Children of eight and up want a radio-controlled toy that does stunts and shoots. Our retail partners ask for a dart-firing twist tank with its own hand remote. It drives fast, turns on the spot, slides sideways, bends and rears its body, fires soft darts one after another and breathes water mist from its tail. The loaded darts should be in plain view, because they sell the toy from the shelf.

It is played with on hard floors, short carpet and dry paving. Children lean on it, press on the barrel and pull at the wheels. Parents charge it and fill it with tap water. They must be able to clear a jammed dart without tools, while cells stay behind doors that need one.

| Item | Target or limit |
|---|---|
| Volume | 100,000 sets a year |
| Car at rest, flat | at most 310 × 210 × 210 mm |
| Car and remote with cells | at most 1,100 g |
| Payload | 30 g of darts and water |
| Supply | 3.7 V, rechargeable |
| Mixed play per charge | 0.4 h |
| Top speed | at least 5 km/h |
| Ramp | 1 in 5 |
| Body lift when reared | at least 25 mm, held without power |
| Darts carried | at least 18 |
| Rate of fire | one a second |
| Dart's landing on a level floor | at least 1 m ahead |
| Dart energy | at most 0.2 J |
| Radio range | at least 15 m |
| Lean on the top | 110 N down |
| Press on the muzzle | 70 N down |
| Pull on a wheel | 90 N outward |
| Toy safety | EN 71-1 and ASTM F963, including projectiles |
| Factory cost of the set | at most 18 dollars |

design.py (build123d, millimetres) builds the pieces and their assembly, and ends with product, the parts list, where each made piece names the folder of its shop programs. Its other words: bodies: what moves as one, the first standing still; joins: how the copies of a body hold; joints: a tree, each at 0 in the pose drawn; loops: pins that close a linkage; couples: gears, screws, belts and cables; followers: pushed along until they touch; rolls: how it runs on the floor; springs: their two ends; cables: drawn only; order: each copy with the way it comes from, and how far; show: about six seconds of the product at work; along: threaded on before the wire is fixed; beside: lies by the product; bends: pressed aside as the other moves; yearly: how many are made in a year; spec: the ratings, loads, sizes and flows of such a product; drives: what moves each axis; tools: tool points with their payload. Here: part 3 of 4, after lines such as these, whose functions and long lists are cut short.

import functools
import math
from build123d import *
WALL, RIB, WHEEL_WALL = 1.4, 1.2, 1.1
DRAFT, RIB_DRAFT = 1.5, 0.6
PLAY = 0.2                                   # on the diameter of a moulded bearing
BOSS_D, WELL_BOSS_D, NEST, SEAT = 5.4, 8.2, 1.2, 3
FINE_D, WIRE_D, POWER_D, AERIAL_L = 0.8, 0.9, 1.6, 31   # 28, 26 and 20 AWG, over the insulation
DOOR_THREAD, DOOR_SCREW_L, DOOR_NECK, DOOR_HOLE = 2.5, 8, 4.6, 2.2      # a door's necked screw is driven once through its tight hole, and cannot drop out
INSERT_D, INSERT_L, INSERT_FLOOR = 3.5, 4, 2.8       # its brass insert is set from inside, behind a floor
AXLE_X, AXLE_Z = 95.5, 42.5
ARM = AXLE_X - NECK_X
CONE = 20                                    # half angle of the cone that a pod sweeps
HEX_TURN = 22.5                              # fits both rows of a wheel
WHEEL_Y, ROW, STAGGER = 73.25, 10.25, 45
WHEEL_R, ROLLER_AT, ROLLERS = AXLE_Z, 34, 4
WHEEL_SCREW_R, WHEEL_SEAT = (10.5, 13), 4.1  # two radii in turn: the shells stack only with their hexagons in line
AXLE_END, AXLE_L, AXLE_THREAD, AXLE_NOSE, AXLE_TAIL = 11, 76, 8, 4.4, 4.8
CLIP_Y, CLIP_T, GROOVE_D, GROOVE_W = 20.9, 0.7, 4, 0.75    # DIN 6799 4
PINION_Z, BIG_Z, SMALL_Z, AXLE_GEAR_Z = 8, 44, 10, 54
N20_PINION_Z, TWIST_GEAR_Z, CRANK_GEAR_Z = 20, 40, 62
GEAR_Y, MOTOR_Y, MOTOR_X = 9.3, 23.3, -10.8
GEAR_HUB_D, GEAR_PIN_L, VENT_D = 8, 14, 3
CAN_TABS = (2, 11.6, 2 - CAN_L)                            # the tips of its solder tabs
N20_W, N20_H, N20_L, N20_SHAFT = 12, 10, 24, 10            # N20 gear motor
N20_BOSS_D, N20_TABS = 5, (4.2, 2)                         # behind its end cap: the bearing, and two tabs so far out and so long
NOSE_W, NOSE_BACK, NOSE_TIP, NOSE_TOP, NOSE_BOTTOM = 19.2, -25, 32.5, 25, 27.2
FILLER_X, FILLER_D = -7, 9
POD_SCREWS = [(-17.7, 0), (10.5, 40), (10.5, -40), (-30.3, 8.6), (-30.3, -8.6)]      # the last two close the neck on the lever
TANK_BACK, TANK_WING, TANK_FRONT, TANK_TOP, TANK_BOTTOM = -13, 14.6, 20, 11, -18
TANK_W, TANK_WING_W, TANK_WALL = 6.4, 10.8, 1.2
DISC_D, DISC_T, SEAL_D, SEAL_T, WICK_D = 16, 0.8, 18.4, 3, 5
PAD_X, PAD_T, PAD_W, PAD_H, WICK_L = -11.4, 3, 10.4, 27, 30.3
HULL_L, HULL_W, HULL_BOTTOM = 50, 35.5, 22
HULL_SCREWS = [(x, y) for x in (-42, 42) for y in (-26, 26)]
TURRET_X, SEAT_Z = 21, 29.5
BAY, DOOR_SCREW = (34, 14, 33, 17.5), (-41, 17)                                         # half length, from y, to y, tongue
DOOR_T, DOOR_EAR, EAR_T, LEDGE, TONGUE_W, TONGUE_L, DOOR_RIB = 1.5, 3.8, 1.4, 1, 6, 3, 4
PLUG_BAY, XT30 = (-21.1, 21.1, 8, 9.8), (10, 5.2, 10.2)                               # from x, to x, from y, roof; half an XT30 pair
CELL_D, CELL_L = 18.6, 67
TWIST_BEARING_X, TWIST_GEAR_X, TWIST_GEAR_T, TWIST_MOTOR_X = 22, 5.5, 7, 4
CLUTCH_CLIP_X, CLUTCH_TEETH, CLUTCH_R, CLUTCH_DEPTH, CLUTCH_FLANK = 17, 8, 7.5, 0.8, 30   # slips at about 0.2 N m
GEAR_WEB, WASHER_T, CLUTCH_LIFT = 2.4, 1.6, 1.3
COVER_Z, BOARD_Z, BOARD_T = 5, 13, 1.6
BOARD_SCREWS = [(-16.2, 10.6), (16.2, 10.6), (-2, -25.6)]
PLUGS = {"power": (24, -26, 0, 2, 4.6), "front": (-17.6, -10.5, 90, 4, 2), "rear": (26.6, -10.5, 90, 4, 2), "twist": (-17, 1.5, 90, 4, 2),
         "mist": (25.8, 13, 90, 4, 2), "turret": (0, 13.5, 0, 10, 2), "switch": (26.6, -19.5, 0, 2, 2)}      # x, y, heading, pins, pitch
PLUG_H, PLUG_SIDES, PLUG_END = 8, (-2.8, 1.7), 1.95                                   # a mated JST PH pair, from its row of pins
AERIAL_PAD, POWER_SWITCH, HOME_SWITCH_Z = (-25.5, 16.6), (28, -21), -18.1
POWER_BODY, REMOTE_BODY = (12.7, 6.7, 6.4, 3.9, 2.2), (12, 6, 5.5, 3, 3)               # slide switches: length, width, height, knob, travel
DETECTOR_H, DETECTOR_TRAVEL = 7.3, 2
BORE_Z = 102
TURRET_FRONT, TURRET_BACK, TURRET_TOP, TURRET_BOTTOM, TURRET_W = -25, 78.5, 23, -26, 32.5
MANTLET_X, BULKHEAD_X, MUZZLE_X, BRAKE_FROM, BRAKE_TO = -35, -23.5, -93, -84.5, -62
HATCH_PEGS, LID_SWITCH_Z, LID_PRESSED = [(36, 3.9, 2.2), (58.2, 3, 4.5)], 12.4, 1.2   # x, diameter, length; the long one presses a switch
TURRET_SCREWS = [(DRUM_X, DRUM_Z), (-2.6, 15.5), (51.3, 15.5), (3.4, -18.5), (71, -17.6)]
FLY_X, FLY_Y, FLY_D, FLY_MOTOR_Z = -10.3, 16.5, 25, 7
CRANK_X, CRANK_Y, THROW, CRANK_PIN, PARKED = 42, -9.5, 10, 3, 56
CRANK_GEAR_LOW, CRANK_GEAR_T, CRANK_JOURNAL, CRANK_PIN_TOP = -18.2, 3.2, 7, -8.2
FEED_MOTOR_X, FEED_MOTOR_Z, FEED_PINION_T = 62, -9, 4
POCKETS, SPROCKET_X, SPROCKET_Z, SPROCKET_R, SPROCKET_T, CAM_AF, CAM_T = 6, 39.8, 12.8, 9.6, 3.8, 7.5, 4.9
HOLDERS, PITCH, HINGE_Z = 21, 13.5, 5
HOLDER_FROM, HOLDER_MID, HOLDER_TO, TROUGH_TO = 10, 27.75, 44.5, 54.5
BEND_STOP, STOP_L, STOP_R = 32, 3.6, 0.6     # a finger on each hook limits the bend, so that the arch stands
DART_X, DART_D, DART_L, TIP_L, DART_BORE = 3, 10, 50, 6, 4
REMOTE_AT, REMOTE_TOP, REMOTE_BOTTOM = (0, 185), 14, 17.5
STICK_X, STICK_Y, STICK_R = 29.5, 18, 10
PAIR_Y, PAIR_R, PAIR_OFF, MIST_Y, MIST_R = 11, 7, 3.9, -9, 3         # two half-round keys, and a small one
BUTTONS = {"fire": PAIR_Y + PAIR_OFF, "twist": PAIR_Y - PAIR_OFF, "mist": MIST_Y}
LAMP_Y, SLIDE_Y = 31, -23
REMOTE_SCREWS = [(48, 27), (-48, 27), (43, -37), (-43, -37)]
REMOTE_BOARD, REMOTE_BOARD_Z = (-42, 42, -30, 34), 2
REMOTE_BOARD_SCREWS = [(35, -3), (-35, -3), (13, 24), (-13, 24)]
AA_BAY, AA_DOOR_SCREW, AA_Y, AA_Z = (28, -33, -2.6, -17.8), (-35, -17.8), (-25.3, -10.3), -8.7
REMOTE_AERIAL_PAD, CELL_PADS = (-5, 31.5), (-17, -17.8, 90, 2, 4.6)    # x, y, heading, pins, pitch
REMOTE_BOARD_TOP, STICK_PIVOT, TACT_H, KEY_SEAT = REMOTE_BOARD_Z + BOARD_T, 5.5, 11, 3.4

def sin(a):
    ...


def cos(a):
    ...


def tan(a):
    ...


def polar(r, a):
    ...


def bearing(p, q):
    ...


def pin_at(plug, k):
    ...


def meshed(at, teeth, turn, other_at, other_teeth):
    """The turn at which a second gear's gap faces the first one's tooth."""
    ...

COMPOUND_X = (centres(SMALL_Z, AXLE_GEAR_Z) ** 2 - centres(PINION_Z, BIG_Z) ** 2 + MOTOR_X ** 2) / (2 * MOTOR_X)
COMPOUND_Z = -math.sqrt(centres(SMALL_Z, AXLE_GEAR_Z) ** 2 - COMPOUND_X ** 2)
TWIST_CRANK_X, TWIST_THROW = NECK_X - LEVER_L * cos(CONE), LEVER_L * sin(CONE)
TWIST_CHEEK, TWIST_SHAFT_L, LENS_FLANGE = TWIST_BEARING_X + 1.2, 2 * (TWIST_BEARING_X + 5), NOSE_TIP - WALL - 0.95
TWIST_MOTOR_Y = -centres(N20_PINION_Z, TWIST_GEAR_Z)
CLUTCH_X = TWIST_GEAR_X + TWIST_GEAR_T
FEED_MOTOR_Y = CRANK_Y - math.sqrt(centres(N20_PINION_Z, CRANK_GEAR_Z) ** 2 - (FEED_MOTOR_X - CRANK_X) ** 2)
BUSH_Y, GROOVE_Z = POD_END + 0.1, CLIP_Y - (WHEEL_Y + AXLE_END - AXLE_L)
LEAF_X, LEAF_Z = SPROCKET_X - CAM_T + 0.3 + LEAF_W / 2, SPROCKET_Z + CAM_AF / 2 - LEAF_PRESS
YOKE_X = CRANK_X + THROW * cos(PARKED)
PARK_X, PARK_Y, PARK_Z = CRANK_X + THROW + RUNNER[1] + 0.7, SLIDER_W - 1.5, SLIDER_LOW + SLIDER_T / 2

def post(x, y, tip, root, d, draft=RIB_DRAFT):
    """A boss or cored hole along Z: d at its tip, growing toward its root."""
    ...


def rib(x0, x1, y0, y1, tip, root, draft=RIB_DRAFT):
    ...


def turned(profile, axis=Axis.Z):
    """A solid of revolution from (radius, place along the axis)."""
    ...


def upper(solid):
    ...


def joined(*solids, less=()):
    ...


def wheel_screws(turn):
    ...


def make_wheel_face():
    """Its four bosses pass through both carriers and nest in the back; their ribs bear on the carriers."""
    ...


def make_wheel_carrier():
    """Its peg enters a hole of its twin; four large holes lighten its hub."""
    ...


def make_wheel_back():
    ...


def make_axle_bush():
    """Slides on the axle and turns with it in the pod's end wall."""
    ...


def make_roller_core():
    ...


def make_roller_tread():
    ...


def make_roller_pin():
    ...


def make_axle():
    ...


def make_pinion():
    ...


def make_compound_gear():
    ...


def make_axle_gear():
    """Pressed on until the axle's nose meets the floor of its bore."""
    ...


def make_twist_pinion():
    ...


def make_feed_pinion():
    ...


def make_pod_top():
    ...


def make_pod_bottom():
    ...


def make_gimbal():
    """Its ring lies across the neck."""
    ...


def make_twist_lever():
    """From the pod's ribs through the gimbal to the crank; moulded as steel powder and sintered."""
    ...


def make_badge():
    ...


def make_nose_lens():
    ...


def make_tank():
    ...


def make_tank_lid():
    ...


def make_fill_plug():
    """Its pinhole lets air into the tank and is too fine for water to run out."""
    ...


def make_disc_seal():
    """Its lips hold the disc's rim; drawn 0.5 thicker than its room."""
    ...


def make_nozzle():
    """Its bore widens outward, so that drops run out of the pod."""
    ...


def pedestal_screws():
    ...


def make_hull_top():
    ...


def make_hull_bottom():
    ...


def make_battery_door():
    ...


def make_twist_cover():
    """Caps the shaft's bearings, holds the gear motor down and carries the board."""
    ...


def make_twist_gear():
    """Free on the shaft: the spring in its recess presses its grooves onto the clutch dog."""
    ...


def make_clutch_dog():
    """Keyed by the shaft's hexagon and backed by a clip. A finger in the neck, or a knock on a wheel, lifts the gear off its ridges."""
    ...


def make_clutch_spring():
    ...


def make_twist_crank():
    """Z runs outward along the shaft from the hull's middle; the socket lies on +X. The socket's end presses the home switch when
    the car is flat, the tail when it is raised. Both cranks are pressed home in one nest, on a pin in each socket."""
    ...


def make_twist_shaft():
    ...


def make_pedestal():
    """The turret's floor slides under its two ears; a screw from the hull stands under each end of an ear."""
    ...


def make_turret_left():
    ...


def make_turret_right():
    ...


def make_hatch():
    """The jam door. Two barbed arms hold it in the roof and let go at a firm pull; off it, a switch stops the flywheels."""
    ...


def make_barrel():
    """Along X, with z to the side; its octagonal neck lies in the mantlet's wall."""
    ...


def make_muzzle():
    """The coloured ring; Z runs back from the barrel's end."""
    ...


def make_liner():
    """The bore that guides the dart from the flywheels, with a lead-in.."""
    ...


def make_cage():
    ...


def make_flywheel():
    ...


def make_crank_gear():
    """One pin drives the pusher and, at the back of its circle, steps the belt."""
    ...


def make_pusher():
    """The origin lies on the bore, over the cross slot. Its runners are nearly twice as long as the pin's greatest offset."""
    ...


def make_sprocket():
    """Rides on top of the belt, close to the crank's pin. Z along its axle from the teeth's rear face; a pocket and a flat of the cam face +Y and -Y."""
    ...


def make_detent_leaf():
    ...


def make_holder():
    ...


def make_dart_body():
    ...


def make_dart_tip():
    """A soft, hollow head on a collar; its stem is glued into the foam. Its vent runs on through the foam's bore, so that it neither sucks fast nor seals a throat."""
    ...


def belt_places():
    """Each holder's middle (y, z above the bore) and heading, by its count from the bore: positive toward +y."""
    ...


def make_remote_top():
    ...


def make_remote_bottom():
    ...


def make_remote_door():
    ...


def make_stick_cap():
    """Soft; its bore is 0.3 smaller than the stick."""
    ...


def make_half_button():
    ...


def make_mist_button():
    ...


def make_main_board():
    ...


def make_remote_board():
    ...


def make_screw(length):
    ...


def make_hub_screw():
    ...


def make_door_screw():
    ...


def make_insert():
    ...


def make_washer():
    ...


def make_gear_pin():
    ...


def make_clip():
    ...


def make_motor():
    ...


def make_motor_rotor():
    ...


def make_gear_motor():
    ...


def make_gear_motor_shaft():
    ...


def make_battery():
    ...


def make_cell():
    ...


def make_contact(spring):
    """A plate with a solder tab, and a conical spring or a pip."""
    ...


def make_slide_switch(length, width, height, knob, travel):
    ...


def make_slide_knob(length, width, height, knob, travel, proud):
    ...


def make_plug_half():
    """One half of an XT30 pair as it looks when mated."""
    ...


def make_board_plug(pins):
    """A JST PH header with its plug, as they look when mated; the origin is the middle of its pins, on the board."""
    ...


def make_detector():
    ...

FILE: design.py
def make_detector_plunger():
    return joined(turned([(0, 3.1), (1.2, 3.1), (1.2, DETECTOR_H - 1.2), (0.9, DETECTOR_H - 0.4), (0.3, DETECTOR_H), (0, DETECTOR_H)]))


def make_tact_switch():
    return joined(rib(-3, 3, -3, 3, 0, 3.6, 0), less=[post(0, 0, 1, 4, 3.56, 0)])


def make_tact_stem():
    return joined(post(0, 0, 1.3, TACT_H, 3.5, 0))


def make_thumbstick():
    return joined(rib(-6.5, 6.5, -6.5, 6.5, 0, 8.4, 0), less=[Solid.make_sphere(2.55, Plane((0, 0, STICK_PIVOT))), turned([(0, STICK_PIVOT), (1.7, STICK_PIVOT), (3, 8.5), (0, 8.5)])])


def make_thumbstick_lever():
    return joined(Solid.make_sphere(2.5, Plane((0, 0, STICK_PIVOT))), post(0, 0, STICK_PIVOT, 15.3, 3, 0))


def make_led(d):
    high = {3: 5.16, 5: 8.6}[d]
    return joined(post(0, 0, 0, 1, d + 0.8, 0), post(0, 0, 1, high - d / 2, d, 0), upper(Solid.make_sphere(d / 2)).moved(Pos(0, 0, high - d / 2)), rib(-1.5, 1.5, -0.25, 0.25, -4, 0, 0))


def make_aerial(rise):
    """A quarter wave of wire, bent over above its hole."""
    with BuildPart() as wire:
        with BuildLine():
            FilletPolyline((0, 0, 0), (0, 0, rise), (AERIAL_L - rise, 0, rise), radius=1)
        with BuildSketch():
            Circle(0.4)
        sweep()
    return wire.part


def make_piezo_disc():
    return joined(post(0, 0, 0, DISC_T, DISC_D, 0))


def make_wick():
    return joined(post(0, 0, 0, WICK_L, WICK_D, 0))


def make_wick_pad():
    """Lifts the water from the tank's floor; squeezed by the wick, it presses that against the disc."""
    return joined(rib(0, PAD_T, -PAD_W / 2, PAD_W / 2, 0, PAD_H, 0))


# ======================================================================= places

HULL, TURRET, REMOTE = Pos(0, 0, AXLE_Z), Pos(0, 0, BORE_Z), Pos(*REMOTE_AT, REMOTE_BOTTOM)
PODS = [Pos(-AXLE_X, 0, AXLE_Z) * Rot(0, 0, 180), Pos(AXLE_X, 0, AXLE_Z)]
FLIP, ALONG_X, SIDEWAYS = Rot(180, 0, 0), Location(Plane.YZ), Location(Plane.XZ)
CORNERS = ["front left", "front right", "rear right", "rear left"]
DRIVES = [pod * Rot(-90 * s, 0, 0) for pod in PODS for s in (1, -1)]      # z runs outward along each axle
COMPOUNDS = [(COMPOUND_X, -s * COMPOUND_Z) for pod in PODS for s in (1, -1)]
COMPOUND_TURNS = [meshed((0, 0), AXLE_GEAR_Z, HEX_TURN, at, SMALL_Z) for at in COMPOUNDS]
PINION_TURNS = [meshed(at, BIG_Z, turn, (MOTOR_X, 0), PINION_Z) for at, turn in zip(COMPOUNDS, COMPOUND_TURNS)]
WHEELS = [drive * Pos(0, 0, WHEEL_Y) for drive in DRIVES]
ROLLER_PLACES = [wheel * Pos(0, 0, z) * Rot(0, 0, turn + 90 * k) * Pos(ROLLER_AT, 0, 0) * Rot(90, 0, 0)
                 for wheel in WHEELS for z, turn in ((-ROW, STAGGER), (ROW, 0)) for k in range(ROLLERS)]
FLYWHEELS = [TURRET * Pos(FLY_X, y, 0) for y in (-FLY_Y, FLY_Y)]
MOTORS = [*[drive * Pos(MOTOR_X, 0, MOTOR_Y) * FLIP * Rot(0, 0, 180 * n) for n, drive in enumerate(DRIVES)],      # tabs up in the pods, inward in the cage
          *[at * Pos(0, 0, FLY_MOTOR_Z) * Rot(0, 0, 180 * n) for n, at in enumerate(FLYWHEELS)]]
CRANKS = [HULL * Location(Plane((0, 0, 0), x_dir=(0, 0, -1), z_dir=(s, 0, 0))) for s in (-1, 1)]
TWIST_MOTOR = CRANKS[1] * Pos(0, TWIST_MOTOR_Y, TWIST_MOTOR_X)
FEED_MOTOR = TURRET * Pos(FEED_MOTOR_X, FEED_MOTOR_Y, FEED_MOTOR_Z)
GEAR_MOTORS = [TWIST_MOTOR * Rot(0, 0, 90), FEED_MOTOR * Rot(0, 0, 90) * FLIP]
GEAR_MOTOR_SHAFTS = [TWIST_MOTOR * Rot(0, 0, meshed((0, 0), TWIST_GEAR_Z, 0, (0, TWIST_MOTOR_Y), N20_PINION_Z)),
                     FEED_MOTOR * Rot(0, 0, meshed((CRANK_X, CRANK_Y), CRANK_GEAR_Z, PARKED, (FEED_MOTOR_X, FEED_MOTOR_Y), N20_PINION_Z)) * FLIP]
BELT = belt_places()
COUNTS = sorted(BELT)
HOLDER_PLACES = [TURRET * ALONG_X * Pos(*BELT[k][:2]) * Rot(0, 0, BELT[k][2]) for k in COUNTS]
DETECTORS = [HULL * Pos(TWIST_CRANK_X, 0, HOME_SWITCH_Z), TURRET * Pos(PARK_X + 5, PARK_Y, PARK_Z) * Rot(0, -90, 0), TURRET * Pos(HATCH_PEGS[1][0], 0, LID_SWITCH_Z)]
SPROCKET = TURRET * Pos(SPROCKET_X + SPROCKET_T, 0, SPROCKET_Z) * Rot(0, 0, 180) * ALONG_X
SOCKETS = {name: HULL * Pos(x, y, BOARD_Z + BOARD_T) * Rot(0, 0, heading) for name, (x, y, heading, pins, pitch) in PLUGS.items() if name != "power"}
HOME_PRESSED = HOME_SWITCH_Z + DETECTOR_H + TWIST_THROW + 4 - (TWIST_CRANK_X - TWIST_CHEEK) * tan(RIB_DRAFT)
SWITCH_TOP = WALL - HULL_BOTTOM + POWER_BODY[2]
POWER = HULL * Pos(*POWER_SWITCH, SWITCH_TOP) * Rot(0, 0, 90) * FLIP
PLUG_Y, PLUG_Z = PLUG_BAY[2] + XT30[1] / 2 + 0.1, DOOR_T - HULL_BOTTOM + XT30[2] / 2
MIST_LED = (TANK_FRONT + SEAL_T + TANK_WALL + 1.9, -10.3)
PANEL = REMOTE * Pos(0, 0, REMOTE_BOARD_TOP)
STICKS = [PANEL * Pos(s * STICK_X, STICK_Y, 0) for s in (-1, 1)]
KEYS = [PANEL * Pos(0, y, 0) for y in BUTTONS.values()]
CELL_ENDS = [REMOTE * Pos(s * AA_BAY[0], y, AA_Z) * Rot(0, 0, 90 + 90 * s) * ALONG_X for y, s in ((AA_Y[0], -1), (AA_Y[1], 1), (AA_Y[0], 1), (AA_Y[1], -1))]
DOOR_EARS = [at * Pos(*screw, DOOR_EAR - floor) * FLIP for at, screw, floor in ((HULL, DOOR_SCREW, HULL_BOTTOM), (REMOTE, AA_DOOR_SCREW, REMOTE_BOTTOM))]
SCREWS = {**{f"{end} pod": [pod * Pos(x, y, -SEAT) * FLIP for x, y in POD_SCREWS] for end, pod in zip(("front", "rear"), PODS)},
          "hull": [HULL * Pos(x, y, -SEAT) * FLIP for x, y in HULL_SCREWS],
          "pedestal": [HULL * Pos(x, y, SEAT_Z - NEST - WALL) * FLIP for x, y in pedestal_screws()],
          "turret": [TURRET * SIDEWAYS * Pos(x, y, -SEAT) * FLIP for x, y in TURRET_SCREWS],
          "remote": [REMOTE * Pos(x, y, -SEAT) * FLIP for x, y in REMOTE_SCREWS],
          "remote board": [PANEL * Pos(x, y, 0) for x, y in REMOTE_BOARD_SCREWS],
          **{f"{corner} wheel": [wheel * Pos(x, y, -WHEEL_SEAT) * FLIP for x, y in wheel_screws(HEX_TURN)] for corner, wheel in zip(CORNERS, WHEELS)}}

if __name__ == "__main__":
    pod_top, pod_bottom, gimbal, lever = make_pod_top(), make_pod_bottom(), make_gimbal(), make_twist_lever()
    face, carrier, back, axle = make_wheel_face(), make_wheel_carrier(), make_wheel_back(), make_axle()

    core, tread, roller_pin = make_roller_core(), make_roller_tread(), make_roller_pin()
    axle_gear, compound, pinion, gear_pin = make_axle_gear(), make_compound_gear(), make_pinion(), make_gear_pin()
    motor, rotor, gear_motor, gear_motor_shaft = make_motor(), make_motor_rotor(), make_gear_motor(), make_gear_motor_shaft()
    bush, clip, half_button, board_plug = make_axle_bush(), make_clip(), make_half_button(), make_board_plug(4)
    crank, flywheel, holder, foam, tip = make_twist_crank(), make_flywheel(), make_holder(), make_dart_body(), make_dart_tip()
    screw, board_screw, hub_screw, door_screw, insert = make_screw(8), make_screw(16), make_hub_screw(), make_door_screw(), make_insert()
    detector, plunger, tact, stem = make_detector(), make_detector_plunger(), make_tact_switch(), make_tact_stem()
    stick, stick_lever, stick_cap, cell = make_thumbstick(), make_thumbstick_lever(), make_stick_cap(), make_cell()
    spring_contact, plus_contact = make_contact(True), make_contact(False)
    assembly = Compound(children=[
        HULL * make_hull_bottom(),  # Hull bottom-1
        HULL * make_hull_top(),  # Hull top-1
        HULL * make_battery_door(),  # Battery door-1
        HULL * Pos(-CELL_L / 2, (BAY[1] + BAY[2]) / 2, -RIB - CELL_D / 2) * ALONG_X * make_battery(),  # Battery-1
        HULL * Pos(-XT30[0], PLUG_Y, PLUG_Z) * make_plug_half(),  # Cell plug-1
        HULL * Pos(0, PLUG_Y, PLUG_Z) * make_plug_half(),  # Cell socket-1
        HULL * make_twist_cover(),  # Twist cover-1
        HULL * Pos(0, 0, BOARD_Z) * make_main_board(),  # Main board-1
        *[at * board_plug for name, at in SOCKETS.items() if name not in ("turret", "switch")],  # Board plug
        SOCKETS["turret"] * make_board_plug(PLUGS["turret"][3]),  # Turret plug-1
        SOCKETS["switch"] * make_board_plug(PLUGS["switch"][3]),  # Switch plug-1
        HULL * Pos(*AERIAL_PAD, BOARD_Z + BOARD_T) * Rot(0, 0, 5) * make_aerial(7),  # Aerial-1
        POWER * make_slide_switch(*POWER_BODY),  # Power switch-1
        POWER * make_slide_knob(*POWER_BODY, 4),  # Power knob-1
        CRANKS[1] * Pos(0, 0, -TWIST_SHAFT_L / 2) * make_twist_shaft(),  # Twist shaft-1
        CRANKS[0] * Pos(0, 0, -CLUTCH_X) * make_twist_gear(),  # Twist gear-1
        CRANKS[0] * Pos(0, 0, -CLUTCH_X) * make_clutch_dog(),  # Clutch dog-1
        CRANKS[0] * Pos(0, 0, GEAR_WEB - CLUTCH_X) * make_clutch_spring(),  # Clutch spring-1
        CRANKS[0] * Pos(0, 0, CLUTCH_CLIP_X - WASHER_T) * make_washer(),  # Clutch washer-1
        *[at * Pos(0, 0, CLUTCH_CLIP_X) * clip for at in CRANKS],  # Clutch clip
        *[at * crank for at in CRANKS],  # Twist crank
        GEAR_MOTORS[0] * gear_motor,  # Twist motor-1
        GEAR_MOTOR_SHAFTS[0] * gear_motor_shaft,  # Twist motor shaft-1
        GEAR_MOTORS[1] * gear_motor,  # Feed motor-1
        GEAR_MOTOR_SHAFTS[1] * gear_motor_shaft,  # Feed motor shaft-1
        GEAR_MOTOR_SHAFTS[0] * Pos(0, 0, TWIST_GEAR_X - TWIST_MOTOR_X) * make_twist_pinion(),  # Twist pinion-1
        GEAR_MOTOR_SHAFTS[1] * Pos(0, 0, FEED_MOTOR_Z - CRANK_GEAR_LOW - FEED_PINION_T + 0.4) * make_feed_pinion(),  # Feed pinion-1
        *[at * detector for at in DETECTORS],  # Detector switch
        *[at * Pos(0, 0, -z) * plunger for at, z in zip(DETECTORS, (HOME_PRESSED, 0, LID_PRESSED))],  # Detector plunger
        *[pod * pod_bottom for pod in PODS],  # Pod bottom
        *[pod * pod_top for pod in PODS],  # Pod top
        *[pod * Pos(-ARM, 0, 0) * ALONG_X * gimbal for pod in PODS],  # Gimbal
        *[pod * Pos(-ARM, 0, 0) * SIDEWAYS * lever for pod in PODS],  # Twist lever
        PODS[0] * Pos(FILLER_X, 0, NOSE_TOP + 1) * make_badge(),  # Badge-1
        PODS[0] * ALONG_X * make_nose_lens(),  # Nose lens-1
        PODS[1] * make_tank(),  # Tank-1
        PODS[1] * make_tank_lid(),  # Tank lid-1
        PODS[1] * Pos(FILLER_X, 0, NOSE_TOP + 1) * make_fill_plug(),  # Fill plug-1
        PODS[1] * Pos(TANK_FRONT + (SEAL_T - DISC_T) / 2 - WICK_L, 0, 0) * ALONG_X * make_wick(),  # Wick-1
        PODS[1] * Pos(PAD_X, 0, TANK_BOTTOM + TANK_WALL) * make_wick_pad(),  # Wick pad-1
        PODS[1] * Pos(TANK_FRONT, 0, 0) * ALONG_X * make_disc_seal(),  # Disc seal-1
        PODS[1] * Pos(TANK_FRONT + (SEAL_T - DISC_T) / 2, 0, 0) * ALONG_X * make_piezo_disc(),  # Piezo disc-1
        PODS[1] * ALONG_X * make_nozzle(),  # Nozzle-1
        PODS[1] * Pos(MIST_LED[0], 0, MIST_LED[1]) * Rot(0, 0, 90) * make_led(3),  # Mist LED-1
        *[at * motor for at in MOTORS],  # Motor
        *[at * rotor for at in MOTORS],  # Motor rotor
        *[drive * Pos(MOTOR_X, 0, GEAR_Y + 4.1) * Rot(0, 0, turn) * pinion for drive, turn in zip(DRIVES, PINION_TURNS)],  # Pinion
        *[drive * Pos(*at, GEAR_Y) * Rot(0, 0, turn) * compound for drive, at, turn in zip(DRIVES, COMPOUNDS, COMPOUND_TURNS)],  # Compound gear
        *[drive * Pos(*at, GEAR_Y - 1.7) * gear_pin for drive, at in zip(DRIVES, COMPOUNDS)],  # Gear pin
        *[drive * Pos(0, 0, GEAR_Y) * Rot(0, 0, HEX_TURN) * axle_gear for drive in DRIVES],  # Axle gear
        *[wheel * Pos(0, 0, AXLE_END - AXLE_L) * Rot(0, 0, HEX_TURN) * axle for wheel in WHEELS],  # Axle
        *[drive * Pos(0, 0, CLIP_Y) * clip for drive in DRIVES],  # Axle clip
        *[drive * Pos(0, 0, BUSH_Y) * Rot(0, 0, HEX_TURN) * bush for drive in DRIVES],  # Axle bush
        *[wheel * Pos(0, 0, -ROW) * Rot(0, 0, STAGGER) * FLIP * back for wheel in WHEELS],  # Wheel back
        *[wheel * at * carrier for wheel in WHEELS for at in (Pos(0, 0, -ROW) * Rot(0, 0, STAGGER), Pos(0, 0, ROW) * FLIP)],  # Wheel carrier
        *[wheel * Pos(0, 0, ROW) * face for wheel in WHEELS],  # Wheel face
        *[at * roller_pin for at in ROLLER_PLACES],  # Roller pin
        *[at * core for at in ROLLER_PLACES],  # Roller core
        *[at * tread for at in ROLLER_PLACES],  # Roller tread
        *[wheel * Pos(0, 0, AXLE_END + 2) * hub_screw for wheel in WHEELS],  # Hub screw
        HULL * Pos(TURRET_X, 0, SEAT_Z) * make_pedestal(),  # Pedestal-1
        TURRET * SIDEWAYS * make_turret_left(),  # Turret left-1
        TURRET * SIDEWAYS * make_turret_right(),  # Turret right-1
        TURRET * Pos(0, 0, TURRET_TOP) * make_hatch(),  # Hatch-1
        TURRET * SIDEWAYS * make_barrel(),  # Barrel-1
        TURRET * Pos(BRAKE_FROM, 0, 0) * ALONG_X * make_muzzle(),  # Muzzle-1
        TURRET * Pos(BRAKE_FROM, 0, 0) * ALONG_X * make_liner(),  # Liner-1
        TURRET * Pos(FLY_X, 0, 0) * make_cage(),  # Cage-1
        *[at * flywheel for at in FLYWHEELS],  # Flywheel
        TURRET * Pos(CRANK_X, CRANK_Y, CRANK_GEAR_LOW) * Rot(0, 0, PARKED) * make_crank_gear(),  # Crank gear-1
        TURRET * Pos(YOKE_X, 0, 0) * make_pusher(),  # Pusher-1
        SPROCKET * make_sprocket(),  # Sprocket-1
        TURRET * Pos(LEAF_X, 0, LEAF_Z) * make_detent_leaf(),  # Detent leaf-1
        *[at * holder for at in HOLDER_PLACES],  # Holder
        *[at * Pos(0, 0, DART_X + TIP_L) * foam for at in HOLDER_PLACES],  # Dart foam
        *[at * Pos(0, 0, DART_X + TIP_L) * tip for at in HOLDER_PLACES],  # Dart tip
        REMOTE * make_remote_bottom(),  # Remote bottom-1
        REMOTE * make_remote_top(),  # Remote top-1
        REMOTE * make_remote_door(),  # Remote door-1
        REMOTE * Pos(0, 0, REMOTE_BOARD_Z) * make_remote_board(),  # Remote board-1
        REMOTE * Pos(*REMOTE_AERIAL_PAD, REMOTE_BOARD_Z) * Rot(0, 0, bearing(REMOTE_AERIAL_PAD, (0, 58))) * FLIP * make_aerial(2),  # Remote aerial-1
        *[at * stick for at in STICKS],  # Thumbstick
        *[at * stick_lever for at in STICKS],  # Thumbstick lever
        *[at * Pos(0, 0, 10.5) * stick_cap for at in STICKS],  # Stick cap
        *[at * tact for at in KEYS],  # Tact switch
        *[at * stem for at in KEYS],  # Tact stem
        *[PANEL * Pos(0, PAIR_Y, TACT_H - KEY_SEAT) * Rot(0, 0, turn) * half_button for turn in (0, 180)],  # Half button
        KEYS[2] * Pos(0, 0, TACT_H - KEY_SEAT) * make_mist_button(),  # Mist button-1
        PANEL * Pos(0, SLIDE_Y, 0) * make_slide_switch(*REMOTE_BODY),  # Remote switch-1
        PANEL * Pos(0, SLIDE_Y, 0) * make_slide_knob(*REMOTE_BODY, 7.5),  # Remote knob-1
        PANEL * Pos(0, LAMP_Y, 4) * make_led(5),  # Remote lamp-1
        *[at * spring_contact for at in CELL_ENDS[:2]],  # Spring contact
        *[at * plus_contact for at in CELL_ENDS[2:]],  # Plus contact
        *[at * Pos(0, 0, 2 * AA_BAY[0] - 1.4 - 50.3) * cell for at in CELL_ENDS[:2]],  # Cell
        *[at * screw for places in SCREWS.values() for at in places],  # Screw
        *[at * Pos(0, 0, EAR_T) * door_screw for at in DOOR_EARS],  # Door screw
        *[at * Pos(0, 0, -INSERT_FLOOR) * insert for at in DOOR_EARS],  # Door insert
        *[HULL * Pos(x, y, BOARD_Z + BOARD_T) * board_screw for x, y in BOARD_SCREWS],  # Board screw
    ])


# ======================================================================= product

def point(at, x=0.0, y=0.0, z=0.0):
    return [round(v, 4) for v in (at * Pos(x, y, z)).position]


def way(at, x=0.0, y=0.0, z=1.0):
    return [round(b - a, 4) for a, b in zip(point(at), point(at, x, y, z))]


def copies(name, first, count):
    return [f"{name}-{k}" for k in range(first, first + count)]


def screws(of):
    names = list(SCREWS)
    return copies("Screw", 1 + sum(len(SCREWS[name]) for name in names[:names.index(of)]), len(SCREWS[of]))


def hinge(name, on, moves, at, axis=None, **more):
    return {"name": name, "type": "hinge", "on": on, "moves": moves, "at": point(at), "axis": axis or way(at), **more}


def slide(name, on, moves, at, axis, low, high, **more):
    return {"name": name, "type": "slide", "on": on, "moves": moves, "at": point(at), "axis": axis, "range": [low, high], **more}


def put(names, towards=None, travel=30, **more):
    return {"put": [names] if isinstance(names, str) else names, **({"from": towards, "travel": travel} if towards else {}), **more}


def swung_in(at, bay, floor):
    """A door's way: its tongue goes in first."""
    tilt = 14
    x, z = polar(-TONGUE_L - 1.5, tilt)
    return {"path": [[x, 0, z], [0, 0, -12]], "turn": {"at": point(at, bay[0] + LEDGE, 0, DOOR_T - floor), "axis": LEFT, "angle": tilt}}


def group(name, *steps):
    return {"group": name, "steps": list(steps)}


def on(body, at, *points):
    return [(body, Vector(point(at, *p))) for p in points]


def lead(d, colour, stops):
    """A wire in straight runs between its stops, bent at a little over three diameters' radius."""
    runs = [b - a for (_, a), (_, b) in zip(stops, stops[1:])]
    needs = [0, *[max(3.3 * d * tan(before.get_angle(after) / 2), d) for before, after in zip(runs, runs[1:])], 0]
    shares = [min(1, 0.96 * run.length / (a + b or 1)) for run, a, b in zip(runs, needs, needs[1:])]
    through = [(*stops[0], runs[0])]
    for k, ((body, corner), before, after) in enumerate(zip(stops[1:], runs, runs[1:]), 1):
        back = needs[k] * min(shares[k - 1:k + 1])
        through += [(body, corner - before.normalized() * back, before), (body, corner + after.normalized() * back, after)]
    through += [(*stops[-1], runs[-1])]
    return {"d": d, "finish": f"{colour} plastic", "through": [[body, [round(v, 2) for v in p], [round(v, 3) for v in run.normalized()]] for body, p, run in through]}


def twin(starts, route, plug, poles, d=FINE_D):
    """A red and a black wire side by side, from their terminals down into two poles of a plug on the main board."""
    ends = [on("hull", HULL, *[(*pin_at(PLUGS[plug], pole), BOARD_Z + BOARD_T + PLUG_H + z) for z in (2.7, -1)]) for pole in poles]
    return [lead(d, colour, [*start, *[(body, p + Vector(1, 1, 1) * side * d) for body, p in route], *end])
            for colour, side, start, end in zip(("red", "black"), (0.38, -0.38), starts, ends)]


def moulded(name, material, finish, **more):
    return {name: {"folder": name.lower().replace(" ", "_"), "material": material, "finish": finish, **more}}


def unit(names, bought, finishes, grams):
    return {name: {"bought": bought, "finish": finish, "grams": g} for name, finish, g in zip(names, finishes, grams)}


UP, DOWN, BACK, AHEAD, RIGHT, LEFT = [0, 0, 1], [0, 0, -1], [1, 0, 0], [-1, 0, 0], [0, 1, 0], [0, -1, 0]
GREY, DARK, RED, TEAL, BLUE, WHITE = "#4c4d50 plastic", "#1d1d20 plastic", "#dc1f26 plastic", "#25b39b plastic", "#12a6e0 plastic", "white plastic"
ENDS = ["front", "rear"]
BOARD_PLUGS = [*copies("Board plug", 1, 4), "Turret plug-1", "Switch plug-1"]
ON_BORE = COUNTS.index(0) + 1            # the holder on the bore; the crank's pin pushes the one before it
IN_TURRET = list(range(ON_BORE - 2, ON_BORE + 3))
IN_ARCH = [n % HOLDERS + 1 for n in range(IN_TURRET[-1], IN_TURRET[0] + HOLDERS - 1)]
BENDS = [(BELT[COUNTS[(n + 1) % HOLDERS]][2] - BELT[k][2]) % 360 for n, k in enumerate(COUNTS)]
HINGES = [at * Pos(PITCH / 2, HINGE_Z, HOLDER_MID) for at in HOLDER_PLACES]
OUTWARD = [1 if n + 1 >= ON_BORE - 1 else -1 for n in range(HOLDERS - 1)]

pieces = {}
for name in ("Hull bottom", "Hull top", "Battery door", "Pod bottom", "Pod top", "Wheel back", "Wheel carrier", "Wheel face", "Pedestal", "Turret left", "Turret right",
             "Hatch", "Barrel", "Remote bottom", "Remote top", "Remote door"):
    pieces |= moulded(name, "ABS", GREY)
for name in ("Twist cover", "Cage", "Nose lens", "Liner"):
    pieces |= moulded(name, "ABS", DARK)
for name in ("Twist gear", "Twist crank", "Axle gear", "Axle bush", "Flywheel", "Feed pinion", "Pusher", "Sprocket", "Pinion"):
    pieces |= moulded(name, "acetal (POM)", WHITE)
for name, material, finish in (("Compound gear", "PA6", WHITE), ("Twist pinion", "PA6", WHITE), ("Crank gear", "PA6", WHITE), ("Clutch dog", "PA6", WHITE), ("Twist lever", "stainless steel 17-4PH", "stainless steel"), ("Gimbal", "acetal (POM)", DARK),
                               ("Roller core", "PP", WHITE), ("Roller tread", "TPE", RED), ("Muzzle", "ABS", RED),
                               ("Nozzle", "ABS", RED), ("Badge", "ABS", "#9a9ca0 plastic"), ("Tank", "ABS", WHITE), ("Tank lid", "ABS", WHITE), ("Fill plug", "silicone", DARK),
                               ("Disc seal", "silicone", WHITE), ("Dart foam", "foam", "#e6e85a plastic"), ("Dart tip", "TPE", "#f4552e plastic"),
                               ("Stick cap", "TPE", BLUE), ("Half button", "ABS", BLUE), ("Mist button", "ABS", BLUE), ("Roller pin", "stainless steel 304", "stainless steel"),
                               ("Twist shaft", "free-cutting steel 11SMnPb30", "zinc steel"), ("Main board", "FR4", "#1f6b3a plastic"), ("Remote board", "FR4", "#1f6b3a plastic")):
    pieces |= moulded(name, material, finish)
pieces |= moulded("Axle", "free-cutting steel 11SMnPb30", "zinc steel")
pieces |= moulded("Clutch spring", "spring steel", "zinc steel")
pieces |= moulded("Holder", "PP", TEAL, flexible=True)      # only its two hooks spring, over the next one's pin; the tube is stiff
pieces |= moulded("Detent leaf", "stainless spring steel 301", "stainless steel", flexible=True)
# The knurl is 0.1 larger than the shaft and bites 0.15 into pinion or flywheel; the shaft is drawn plain
pieces |= unit(("Motor", "Motor rotor"), "brushed DC motor, 130 size, 3.7 V 0.6 A 12000 rpm, with knurled shaft end and 100 nF capacitor", ("zinc steel", "steel"), (14, 0.9))
pieces |= unit(("Cell plug", "Cell socket"), "XT30 plug and socket, 15 A", ("yellow plastic", "yellow plastic"), (0.9, 0.9))
pieces |= unit(("Twist motor", "Twist motor shaft"), "N20 gear motor 3.7 V 0.3 A, 150:1, 60 rpm", ("brass", "steel"), (9, 1))
pieces |= unit(("Feed motor", "Feed motor shaft"), "N20 gear motor 3.7 V 0.4 A, 50:1, 220 rpm", ("brass", "steel"), (9, 1))
pieces |= unit(("Power switch", "Power knob"), "slide switch SS-12D06, 0.5 A", ("zinc steel", DARK), (1.3, 0.1))
pieces |= unit(("Remote switch", "Remote knob"), "slide switch 12 x 6 x 5.5 for boards, 3 mm travel, 0.5 A", ("zinc steel", BLUE), (0.9, 0.1))
pieces |= unit(("Detector switch", "Detector plunger"), "detector switch 8 x 5 x 5 with sprung plunger, 2 mm travel, 50 mA", (DARK, WHITE), (0.3, 0.05))
pieces |= unit(("Thumbstick", "Thumbstick lever"), "one-axis thumbstick 13 x 13 with centring spring and two contacts", ("zinc steel", DARK), (2.5, 0.3))
pieces |= unit(("Tact switch", "Tact stem"), "tact switch 6 x 6 x 11, 50 mA", (DARK, DARK), (0.3, 0.1))
pieces |= {
    "Battery": {"bought": "lithium-ion cell 18650, 3.7 V 1200 mAh 10 A, with protection board, thermistor and leads", "finish": "blue plastic", "grams": 38},
    "Piezo disc": {"bought": "piezo mist disc 16 mm, 110 kHz 1.5 W", "finish": "stainless steel", "grams": 0.8},
    "Wick": {"bought": f"cotton wick {WICK_D} x {WICK_L}", "material": "felt", "finish": "white felt", "grams": 0.2},
    "Wick pad": {"bought": f"cotton pad {PAD_T} x {PAD_W} x {PAD_H}", "material": "felt", "finish": "white felt", "grams": 0.2},
    **{name: {"bought": "DIN6799 4", "flexible": True} for name in ("Axle clip", "Clutch clip")}, "Clutch washer": {"bought": "ISO7089 M6"},
    **{name: {"bought": f"JST PH header and plug, {pins} poles, 2 A", "finish": WHITE, "grams": grams} for name, pins, grams in (("Board plug", 4, 0.4), ("Turret plug", 10, 0.9), ("Switch plug", 2, 0.2))},
    "Door screw": {"bought": f"captive screw M{DOOR_THREAD} x {DOOR_SCREW_L}, necked, with cross recess", "finish": "zinc steel", "grams": 0.45,
                   "threads": [{"male": True, "d": DOOR_THREAD, "pitch": 0.45, "from": [0, 0, -DOOR_NECK], "to": [0, 0, -DOOR_SCREW_L]}]},
    "Door insert": {"bought": f"INSERT M{DOOR_THREAD}x{INSERT_L}"},
    "Spring contact": {"bought": "AA battery contact with conical spring, 8 long when free", "finish": "nickel", "grams": 0.5},
    "Plus contact": {"bought": "AA battery contact with pip", "finish": "nickel", "grams": 0.4},
    **{name: {"bought": f"aerial wire 0.8 x {AERIAL_L} for 2.4 GHz", "material": "copper", "finish": WHITE, "grams": 0.1} for name in ("Aerial", "Remote aerial")},
    "Mist LED": {"bought": "LED 3"}, "Remote lamp": {"bought": "LED 5"}, "Cell": {"bought": "CELL AA"},
    "Gear pin": {"bought": f"ISO2338 2x{GEAR_PIN_L}"}, "Hub screw": {"bought": "ISO7045 M2.5x8", "finish": "blackened steel"},      # with a nylon locking patch
    "Screw": {"bought": "TAPPING 2.6x8"}, "Board screw": {"bought": "TAPPING 2.6x16"},
}

bodies = {"hull": ["Hull bottom-1"], "twist shaft": ["Twist shaft-1", "Clutch dog-1", "Clutch spring-1", "Clutch washer-1", *copies("Clutch clip", 1, 2), *copies("Twist crank", 1, 2)], "twist gear": ["Twist gear-1"],
          "twist pinion": ["Twist motor shaft-1", "Twist pinion-1"], "feed pinion": ["Feed motor shaft-1", "Feed pinion-1"],
          "feed crank": ["Crank gear-1"], "pusher": ["Pusher-1"], "sprocket": ["Sprocket-1"], "power knob": ["Power knob-1"], "remote knob": ["Remote knob-1"],
          "home plunger": ["Detector plunger-1"], "park plunger": ["Detector plunger-2"], "dart": [f"Dart foam-{ON_BORE}", f"Dart tip-{ON_BORE}"]}
joins = [["Twist crank-1", "Twist shaft-1", "press"], ["Twist crank-2", "Twist shaft-1", "press"],
         ["Twist pinion-1", "Twist motor shaft-1", "press"], ["Feed pinion-1", "Feed motor shaft-1", "press"],
         ["Power switch-1", "Hull bottom-1", "glue"], ["Detector switch-1", "Hull bottom-1", "glue"], *[[name, "Turret right-1", "glue"] for name in copies("Detector switch", 2, 2)],
         ["Door insert-1", "Hull bottom-1", "press"], ["Door insert-2", "Remote bottom-1", "press"],
         ["Tank lid-1", "Pod top-2", "glue"],      # a bead of silicone round the filler neck, so that spilt water stays outside
         ["Badge-1", "Pod top-1", "glue"], ["Nose lens-1", "Pod bottom-1", "glue"], ["Tank lid-1", "Tank-1", "weld"], ["Nozzle-1", "Tank-1", "weld"], ["Fill plug-1", "Tank lid-1", "press"],
         ["Mist LED-1", "Nozzle-1", "glue"], ["Hatch-1", "Turret left-1", "snap"], ["Hatch-1", "Turret right-1", "snap"], ["Muzzle-1", "Barrel-1", "glue"], ["Liner-1", "Barrel-1", "glue"], ["Motor-5", "Cage-1", "glue"], ["Motor-6", "Cage-1", "glue"],
         *[[name, "Remote board-1", "solder"] for name in (*copies("Thumbstick", 1, 2), *copies("Tact switch", 1, 3), "Remote switch-1", "Remote lamp-1", "Remote aerial-1")],
         *[[name, "Main board-1", "solder"] for name in ("Aerial-1", *BOARD_PLUGS)],
         *[[name, "Remote bottom-1", "glue"] for name in (*copies("Spring contact", 1, 2), *copies("Plus contact", 1, 2))]]
joints = [hinge("twist", "hull", "twist shaft", CRANKS[1]), hinge("twist pinion", "hull", "twist pinion", TWIST_MOTOR),
          slide("clutch", "twist shaft", "twist gear", HULL * Pos(TWIST_GEAR_X, 0, 0), AHEAD, 0, CLUTCH_LIFT, holds_by=["Twist gear-1", "Clutch dog-1"]),
          hinge("feed", "hull", "feed crank", TURRET * Pos(CRANK_X, CRANK_Y, CRANK_GEAR_LOW)), hinge("feed pinion", "hull", "feed pinion", FEED_MOTOR),
          slide("pusher", "hull", "pusher", TURRET * Pos(YOKE_X, 0, PARK_Z), AHEAD, YOKE_X - CRANK_X - THROW, YOKE_X - CRANK_X + THROW),
          slide("belt", "hull", f"link {ON_BORE - 1}", HOLDER_PLACES[ON_BORE - 2] * Pos(0, 0, HOLDER_MID), RIGHT, 0, PITCH + PLAY),
          hinge("sprocket", "hull", "sprocket", SPROCKET, BACK),
          slide("dart", f"link {ON_BORE}", "dart", TURRET * Pos(HOLDER_MID, 0, 0), AHEAD, 0, 260, loose=True),
          slide("power", "hull", "power knob", POWER, way(POWER, -1, 0, 0), 0, POWER_BODY[4], holds_by=["Power knob-1", "Power switch-1"]),
          slide("remote power", "hull", "remote knob", PANEL * Pos(0, SLIDE_Y, 0), AHEAD, 0, REMOTE_BODY[4], holds_by=["Remote knob-1", "Remote switch-1"]),
          slide("home switch", "hull", "home plunger", DETECTORS[0], UP, 0, HOME_PRESSED), slide("park switch", "hull", "park plunger", DETECTORS[1], BACK, 0, DETECTOR_TRAVEL)]
loops = [{"between": ["pusher", "feed crank"], "type": "slot", "at": point(TURRET, YOKE_X, CRANK_Y + THROW * sin(PARKED), PARK_Z), "axis": UP, "along": RIGHT},
         {"between": [f"link {HOLDERS}", "link 1"], "at": point(HINGES[-1]), "axis": BACK}]
couples = [{"follows": "twist pinion", "drive": "twist", "ratio": -TWIST_GEAR_Z / N20_PINION_Z, "between": ["Twist pinion-1", "Twist gear-1"]},
           {"follows": "feed pinion", "drive": "feed", "ratio": -CRANK_GEAR_Z / N20_PINION_Z, "between": ["Feed pinion-1", "Crank gear-1"]}]
followers = [{"joint": "belt", "between": [f"Holder-{ON_BORE - 1}", "Crank gear-1"], "pushed": True},
             {"joint": "sprocket", "between": ["Sprocket-1", f"Holder-{ON_BORE}", f"Holder-{ON_BORE - 1}"], "pushed": True},
             {"joint": "home switch", "between": ["Detector plunger-1", "Twist crank-2"], "toward": 1},
             {"joint": "park switch", "between": ["Detector plunger-2", "Pusher-1"], "toward": -1}]
drives = [{"joint": "twist", "by": ["Twist motor-1", "Twist motor shaft-1"], "rated": 0.11, "peak": 0.2, "speed": 180},      # the clutch sets the peak
          {"joint": "feed", "by": ["Feed motor-1", "Feed motor shaft-1"], "rated": 0.065, "peak": 0.18, "speed": 430}]
order, tyres = [], []

for n, corner in enumerate(CORNERS):
    k, pod, out, inward = n + 1, f"{ENDS[n // 2]} pod", way(DRIVES[n]), way(DRIVES[n], 0, 0, -1)
    first = 2 * ROLLERS * n + 1
    bodies[f"{corner} wheel"] = [f"Axle-{k}", f"Axle gear-{k}", f"Axle clip-{k}", f"Axle bush-{k}", f"Wheel back-{k}", f"Wheel face-{k}", f"Hub screw-{k}", *copies("Wheel carrier", 2 * n + 1, 2),
                                 *screws(f"{corner} wheel"), *copies("Roller pin", first, 2 * ROLLERS)]
    bodies[f"{corner} idler"], bodies[f"{corner} rotor"] = [f"Compound gear-{k}"], [f"Motor rotor-{k}", f"Pinion-{k}"]
    joins += [[f"Axle gear-{k}", f"Axle-{k}", "press"], [f"Pinion-{k}", f"Motor rotor-{k}", "press"]]
    joints += [hinge(f"{corner} wheel", pod, f"{corner} wheel", WHEELS[n], [0, -1, 0]),
               hinge(f"{corner} idler", pod, f"{corner} idler", DRIVES[n] * Pos(*COMPOUNDS[n], GEAR_Y + 3), [0, -1, 0]),
               hinge(f"{corner} rotor", pod, f"{corner} rotor", MOTORS[n], [0, -1, 0])]
    couples += [{"follows": f"{corner} idler", "drive": f"{corner} wheel", "ratio": -AXLE_GEAR_Z / SMALL_Z, "between": [f"Compound gear-{k}", f"Axle gear-{k}"]},
                {"follows": f"{corner} rotor", "drive": f"{corner} idler", "ratio": -BIG_Z / PINION_Z, "between": [f"Pinion-{k}", f"Compound gear-{k}"]}]
    drives += [{"joint": f"{corner} wheel", "by": [f"Motor-{k}", f"Motor rotor-{k}"], "rated": 0.025, "peak": 0.08, "speed": 2400}]
    tyres += [[f"{corner} wheel", *copies("Roller tread", first, 2 * ROLLERS)]]
    for r in range(first, first + 2 * ROLLERS):
        bodies[f"roller {r}"] = [f"Roller core-{r}", f"Roller tread-{r}"]
        joins += [[f"Roller tread-{r}", f"Roller core-{r}", "overmould"]]
        joints += [hinge(f"roller {r}", f"{corner} wheel", f"roller {r}", ROLLER_PLACES[r - 1])]
        order += [group(f"roller {r}", put(f"Roller core-{r}"), put(f"Roller tread-{r}", way(ROLLER_PLACES[r - 1]), 30), put(f"Roller pin-{r}", way(ROLLER_PLACES[r - 1]), 40))]
    order += [group(f"{corner} wheel", put(f"Wheel face-{k}"), put([f"@roller {first + ROLLERS + r}" for r in range(ROLLERS)], inward, 20), put(f"Wheel carrier-{2 * n + 2}", inward, 30),
                    put(f"Wheel carrier-{2 * n + 1}", inward, 20), put([f"@roller {first + r}" for r in range(ROLLERS)], inward, 20), put(f"Wheel back-{k}", inward, 30),
                    put(screws(f"{corner} wheel"), inward, 35)),
              group(f"{corner} axle", put(f"Axle-{k}"), put(f"Axle gear-{k}", inward, 20), put(f"Axle clip-{k}", way(DRIVES[n], -1, 0, 0), 10), put(f"Axle bush-{k}", out, 40)),
              group(f"{corner} idler", put(f"Gear pin-{k}"), put(f"Compound gear-{k}", inward, 15)),
              group(f"{corner} motor", put([f"Motor-{k}", f"Motor rotor-{k}"]), put(f"Pinion-{k}", inward, 10))]

order += [group("disc", put("Piezo disc-1"), put("Disc seal-1", BACK, 10)),
          group("mist unit", put("Tank-1"), put("Wick pad-1", UP, 35), put("Tank lid-1", UP, 10), put("Wick-1", BACK, 40), put("@disc", BACK, 10), put("Nozzle-1", BACK, 15), put("Mist LED-1", DOWN, 15))]
for n, end in enumerate(ENDS):
    k, sides, neck = n + 1, CORNERS[2 * n:2 * n + 2], PODS[n] * Pos(-ARM, 0, 0)
    extras = ["Tank-1", "Tank lid-1", "Fill plug-1", "Wick-1", "Wick pad-1", "Disc seal-1", "Piezo disc-1", "Nozzle-1", "Mist LED-1"] if n else ["Badge-1", "Nose lens-1"]
    bodies[f"{end} gimbal"] = [f"Gimbal-{k}"]
    bodies[f"{end} pod"] = [f"Pod bottom-{k}", f"Pod top-{k}", f"Twist lever-{k}", *copies("Motor", 2 * n + 1, 2), *copies("Gear pin", 2 * n + 1, 2), *screws(f"{end} pod"), *extras]
    joints[2 * n:2 * n] = [hinge(f"{end} yaw", "hull", f"{end} gimbal", neck, UP, range=[-CONE, CONE]),
                           hinge(f"{end} pitch", f"{end} gimbal", f"{end} pod", neck, way(neck, 0, 1, 0), range=[0, 2 * CONE])]
    loops += [{"between": [f"{end} pod", "twist shaft"], "type": "ball", "at": point(CRANKS[n], TWIST_THROW, 0, TWIST_CRANK_X), "axis": way(neck, cos(CONE), 0, sin(CONE))}]
    order += [group(f"{end} pod", put(f"Pod bottom-{k}"), *[put([f"@{corner} {part}" for corner in sides], UP, 45) for part in ("idler", "axle", "motor")],
                    put([f"Gimbal-{k}", f"Twist lever-{k}"], UP, 45), put("@mist unit" if n else "Nose lens-1", UP, 45),
                    put(f"Pod top-{k}", UP, 45), put(screws(f"{end} pod"), DOWN, 35), put("Fill plug-1" if n else "Badge-1", UP, 12))]

for n, side in enumerate(("left", "right")):
    k = n + 1
    bodies[f"{side} flywheel"] = [f"Flywheel-{k}", f"Motor rotor-{k + 4}"]
    bodies[f"{side} stick"] = [f"Thumbstick lever-{k}", f"Stick cap-{k}"]
    joins += [[f"Flywheel-{k}", f"Motor rotor-{k + 4}", "press"], [f"Stick cap-{k}", f"Thumbstick lever-{k}", "press"]]
    joints += [hinge(f"{side} flywheel", "hull", f"{side} flywheel", FLYWHEELS[n], DOWN if n else UP),
               hinge(f"{side} stick", "hull", f"{side} stick", STICKS[n] * Pos(0, 0, STICK_PIVOT), RIGHT if n else AHEAD, range=[-12, 12], holds_by=[f"Thumbstick lever-{k}", f"Thumbstick-{k}"])]
    drives += [{"joint": f"{side} flywheel", "by": [f"Motor-{k + 4}", f"Motor rotor-{k + 4}"], "rated": 0.001, "peak": 0.0035, "speed": 72000}]

CAPS = ["Half button-1", "Half button-2", "Mist button-1"]
for k, (key, cap) in enumerate(zip(BUTTONS, CAPS), 1):
    bodies[f"{key} key"] = [f"Tact stem-{k}", cap]
    joins += [[cap, f"Tact stem-{k}", "press"]]      # a push fit; what keeps the cap on is its flange under the shell
    joints += [slide(f"{key} key", "hull", f"{key} key", KEYS[k - 1], DOWN, 0, 0.3, holds_by=[f"Tact stem-{k}", f"Tact switch-{k}"])]

# The arch is drawn round; under its weight it settles on the hooks' fingers, about 15 lower and flat on top
for n in range(1, HOLDERS + 1):
    bodies[f"link {n}"] = [f"Holder-{n}"] + ([] if n == ON_BORE else [f"Dart foam-{n}", f"Dart tip-{n}"])
    joins += [[f"Dart tip-{n}", f"Dart foam-{n}", "glue"]] + ([] if n == ON_BORE else [[f"Dart foam-{n}", f"Holder-{n}", "press"]])
    order += [group(f"dart {n}", put(f"Dart foam-{n}"), put(f"Dart tip-{n}", AHEAD, 10))]
for n in [*range(ON_BORE - 2, HOLDERS - 1), *range(ON_BORE - 3, -1, -1)]:
    near, far = (n + 1, n + 2)[::OUTWARD[n]]
    joints += [hinge(f"belt hinge {n + 1}", f"link {near}", f"link {far}", HINGES[n], [OUTWARD[n], 0, 0], range=[-BENDS[n], BEND_STOP - BENDS[n]], limp=True)]

# The holders snap together, hook over pin
order += [
    group("running gear", put("Twist shaft-1"), put("Clutch clip-2", UP, 10), put("Clutch dog-1", AHEAD, 50), put("Twist gear-1", AHEAD, 45), put("Clutch spring-1", AHEAD, 45), put("Clutch washer-1", AHEAD, 15),
          put("Clutch clip-1", UP, 10), put("Twist crank-1", AHEAD, 15), put("Twist crank-2", BACK, 15), put("@front pod", AHEAD, 20), put("@rear pod", BACK, 20)),
    group("launcher", put("Cage-1"), put(["Motor-5", "Motor rotor-5"], UP, 20), put(["Motor-6", "Motor rotor-6"], UP, 20), put(copies("Flywheel", 1, 2), UP, 25)),
    group("belt run", put(f"Holder-{IN_TURRET[0]}"), *[put(f"Holder-{n}", in_place="opened") for n in IN_TURRET[1:]], put([f"@dart {n}" for n in IN_TURRET], AHEAD, 55)),
    group("feed", put("Crank gear-1"), put("Pusher-1", UP, 15), put("@belt run", AHEAD, 60), put("Sprocket-1", UP, 15)),
    group("barrel", put("Barrel-1"), put("Liner-1", AHEAD, 70), put("Muzzle-1", AHEAD, 10)),
    group("right shell", put("Turret right-1"), *[put([f"Detector switch-{k}", f"Detector plunger-{k}"], LEFT, 45) for k in (2, 3)]),
    group("turret", put("Turret left-1"), put(["Feed motor-1", "Feed motor shaft-1"], RIGHT, 30), put("Detent leaf-1", RIGHT, 25), put("@feed", RIGHT, 80), put("Feed pinion-1", path=[[0, 0, -4.6], [0, 50, 0]]),
          put("@launcher", RIGHT, 40), put("@barrel", RIGHT, 20), put("Pedestal-1", RIGHT, 30), put("@right shell", RIGHT, 50),
          put(screws("turret"), RIGHT, 45), put("Hatch-1", UP, 12), put("Hull top-1", DOWN, 15), put(screws("pedestal"), DOWN, 40)),
    group("remote board", put("Remote board-1"), *[put([f"{fixed}-{k}", f"{moving}-{k}"], UP, 15) for fixed, moving, count in (("Thumbstick", "Thumbstick lever", 2), ("Tact switch", "Tact stem", 3)) for k in range(1, count + 1)],
          put(["Remote switch-1", "Remote knob-1"], UP, 15), put("Remote lamp-1", UP, 15), put("Remote aerial-1", DOWN, 10), put(CAPS, UP, 15)),
    group("main board", put("Main board-1"), put(["Aerial-1", *BOARD_PLUGS], UP, 10)),
    group("remote", put("Remote bottom-1"), put("Door insert-2", UP, 20), put([*copies("Spring contact", 1, 2), *copies("Plus contact", 1, 2)], DOWN, 25), put("@remote board", UP, 20), put(screws("remote board"), UP, 25),
          put("Remote top-1", UP, 25), put(screws("remote"), DOWN, 30), put(copies("Stick cap", 1, 2), UP, 15), put(copies("Cell", 1, 2), DOWN, 25),
          put("Remote door-1", **swung_in(REMOTE, AA_BAY, REMOTE_BOTTOM)), put("Door screw-2", DOWN, 15)),
    # The socket's leads are threaded through their slot and soldered while the hull is open
    put("Hull bottom-1"), put("Door insert-1", UP, 30), put(["Cell plug-1", "Cell socket-1"], DOWN, 20), put(["Power switch-1", "Power knob-1"], UP, 35), put(["Detector switch-1", "Detector plunger-1"], UP, 35),
    put("@running gear", UP, 50), put(["Twist motor-1", "Twist motor shaft-1"], UP, 20), put("Twist pinion-1", path=[[TWIST_MOTOR_X + N20_SHAFT - TWIST_GEAR_X + 0.3, 0, 0], [0, 0, 30]]), put("Twist cover-1", UP, 25), put("@main board", UP, 20),
    put(copies("Board screw", 1, 3), UP, 25), put("@turret", UP, 40), put(screws("hull"), DOWN, 35),
    *[step for n, corner in enumerate(CORNERS) for step in (put(f"@{corner} wheel", way(DRIVES[n]), 40), put(f"Hub screw-{n + 1}", way(DRIVES[n]), 20))],
    put("Battery-1", DOWN, 30), put("Battery door-1", **swung_in(HULL, BAY, HULL_BOTTOM)), put("Door screw-1", DOWN, 15),
    *[put(f"Holder-{n}", in_place="opened") for n in IN_ARCH], put([f"@dart {n}" for n in IN_ARCH], AHEAD, 55), put("@remote", UP, 40)]

# Rails, none shown: the 3.7 V cell gives up to 10 A through its protection board and the XT30 pair to the solder pads "power", a P-channel
# MOSFET (SiS415DNT) that cuts every drive, and a resettable fuse that holds 7 A (5.6 A at 50 C); a second one, 2 A, feeds the flywheels. Everything
# running draws 4.7 A. The controller ramps each motor up, brakes it before it reverses, and starts flywheels and wheels one after the other, so that the sum stays under 9 A;
# it reads every shunt and cuts a motor that has stalled for half a second. A regulator makes 3 V, 50 mA for it and its radio. The cell is
# unplugged and taken out to be charged. The remote runs on two AA cells, 3 V, 30 mA. Leads are tacked with hot melt beside their motors.
#   power switch, 0.4 mA: it only pulls that MOSFET's gate low, plug "switch" 1-2; open, unplugged or with a broken wire, the car is off
#   wheel motors, 0.6 A, 1.6 A at stall: a DRV8212P (4 A peak) each, with inputs and a shunt of its own, plugs "front" (left, right) and "rear" (right, left);
#   the wires pass through the gimbals. With the twist key held, the steering stick stops the twist at a quarter turn and runs the front pair against the rear: sideways
#   twist motor, 0.3 A, and feed motor, 0.4 A: a DRV8212P each, both ways, their shunts read together; plugs "twist" 1-2 and "turret" 1-2. A jammed feed backs off
#   home switch (pressed when flat and when raised) and park switch: controller inputs, plugs "twist" 3-4 and "turret" 3-4
#   flywheel motors, 0.6 A each: two MOSFETs with shunt and diode, plug "turret" 7-10, one motor poled backward; a third holds them off while the hatch's switch is open, "turret" 5-6.
#   The controller counts the ripple in each one's shunt, six to a turn, and holds them to 12,000 rpm on any cell
#   mist disc, 1.4 W: a MOSFET and a tapped coil at 110 kHz, 0.45 A from the cell, 80 V peak to peak at the disc, plug "mist" 1-2; its lamp: plug "mist" 3-4
cables, CHANNEL_Y = [], 4.55
for n, end in enumerate(ENDS):
    for k, s in enumerate((1, -1)):
        pod, at, tail, out = f"{end} pod", PODS[n], s * (MOTOR_Y - CAN_TABS[2]), 1 if n else -1
        starts = [on(pod, at, (MOTOR_X + x, tail, CAN_TABS[1] - 0.4), (MOTOR_X + x, tail - s * 6, CAN_TABS[1] - 0.4)) for x in (out * CAN_TABS[0], -out * CAN_TABS[0])]
        route = on(pod, at, (-17.4, s * 28, 10), (-17.6, s * 14, 7), (-21.5, s * CHANNEL_Y, 2.6), (-ARM + 4, s * CHANNEL_Y, 2.6))
        route += on("hull", HULL, (out * 44.5, out * s * 6.2, 6), (out * 38, out * s * 6.4 - 2, 15.5), (PLUGS[end][0] + out * 6.6, pin_at(PLUGS[end], 1.5 + 2 * k)[1] + (-5 if n else 4), 23.2))
        cables += twin(starts, route, end, (2 + 2 * k, 1 + 2 * k), WIRE_D)
for k, s in enumerate((1, -1)):
    disc = [on("rear pod", PODS[1], (TANK_FRONT + 2.35, y, DISC_D / 2 - 0.5), (TANK_FRONT + 2.2, y, 13.9)) for y in (0.5, -0.5)]
    lamp = [on("rear pod", PODS[1], (MIST_LED[0], y, MIST_LED[1] - 4), (MIST_LED[0] - 0.6, y - 4.5, -15.6)) for y in (1.2, -1.2)]
    route = on("rear pod", PODS[1], *[(23, -12, -11), (21.5, -12.6, 0), (18, -12.2, 13.6)][:3 * k], (8, s * 5.8, 14.4), (-14, s * 5.8, 14.4), (-22, s * CHANNEL_Y, 5.4), (-ARM + 4, s * CHANNEL_Y, 5.4))
    route += on("hull", HULL, (45, s * 3.2, 8.4), (41, 6 + s * 3, 16.5 + 2 * k), (33, 12.6 + 3 * k, 23.4))
    cables += twin(lamp if k else disc, route, "mist", (1 + 2 * k, 2 + 2 * k))
FLOOR_Z = TURRET_BOTTOM + WALL + 0.95
IN_TURRET_LEADS = [      # terminals, way to the pedestal, poles
    ([[(FEED_MOTOR_X, FEED_MOTOR_Y + y, FEED_MOTOR_Z + N20_L + z) for z in (1.6, 4.6)] for y in (N20_TABS[0], -N20_TABS[0])], [(65.4, -4, 19.6), (65.2, 8, 19), (65.2, 8, FLOOR_Z + 0.8), (38, -2, FLOOR_Z)], (1, 2)),
    ([[(PARK_X + x, PARK_Y - y, PARK_Z) for y in (4, 9.5)] for x in (3.7, 1.3)], [(64.4, 13.5, FLOOR_Z + 0.9), (38, 0, FLOOR_Z)], (3, 4)),
    ([[(HATCH_PEGS[1][0] + x, y, LID_SWITCH_Z + 3) for x in (2.5, 5.6)] for y in (1.3, -1.3)], [(65.2, 10.8, 12), (65.2, 10.8, FLOOR_Z + 0.8), (38, 2, FLOOR_Z)], (5, 6)),
    *[([[(FLY_X + x, s * (FLY_Y - CAN_TABS[1] + 0.3), z) for z in (FLY_MOTOR_Z + CAN_TABS[2], FLOOR_Z + 0.3 * x / CAN_TABS[0])] for x in (CAN_TABS[0], -CAN_TABS[0])], [(3, s * 2, FLOOR_Z)], poles)
      for s, poles in ((-1, (8, 7)), (1, (9, 10)))]]
for k, (terminals, path, poles) in enumerate(IN_TURRET_LEADS):      # a loop lies on the board, so that the plug goes in while the hull's top lies beside it
    x, y, turn, pole_x = TURRET_X + 2 - 2 * k, path[-1][1], 2 * k - 23, pin_at(PLUGS["turret"], sum(poles) / 2)[0]
    loop = on("hull", HULL, (x, y, 21.6), (x, turn, 21.6), (pole_x, turn, 21), (pole_x, 0, 20), (pole_x, 7, 23.6))
    cables += twin([on("hull", TURRET, *ends) for ends in terminals], on("hull", TURRET, *path, (x, y, FLOOR_Z)) + loop, "turret", poles)
TWIST_TABS = [(TWIST_MOTOR_X - N20_L - 1.8, TWIST_MOTOR_Y + y) for y in (N20_TABS[0], -N20_TABS[0])]
cables += twin([on("hull", HULL, (x, y, 0.4), (x, y - 2, 3.9)) for x, y in TWIST_TABS], on("hull", HULL, (-25, -25, 3.6), (-34.5, -22, 4), (-34.5, -19, 16.3), (-29, -2, 16.5), (-23.5, -0.5, 23.6)), "twist", (1, 2))
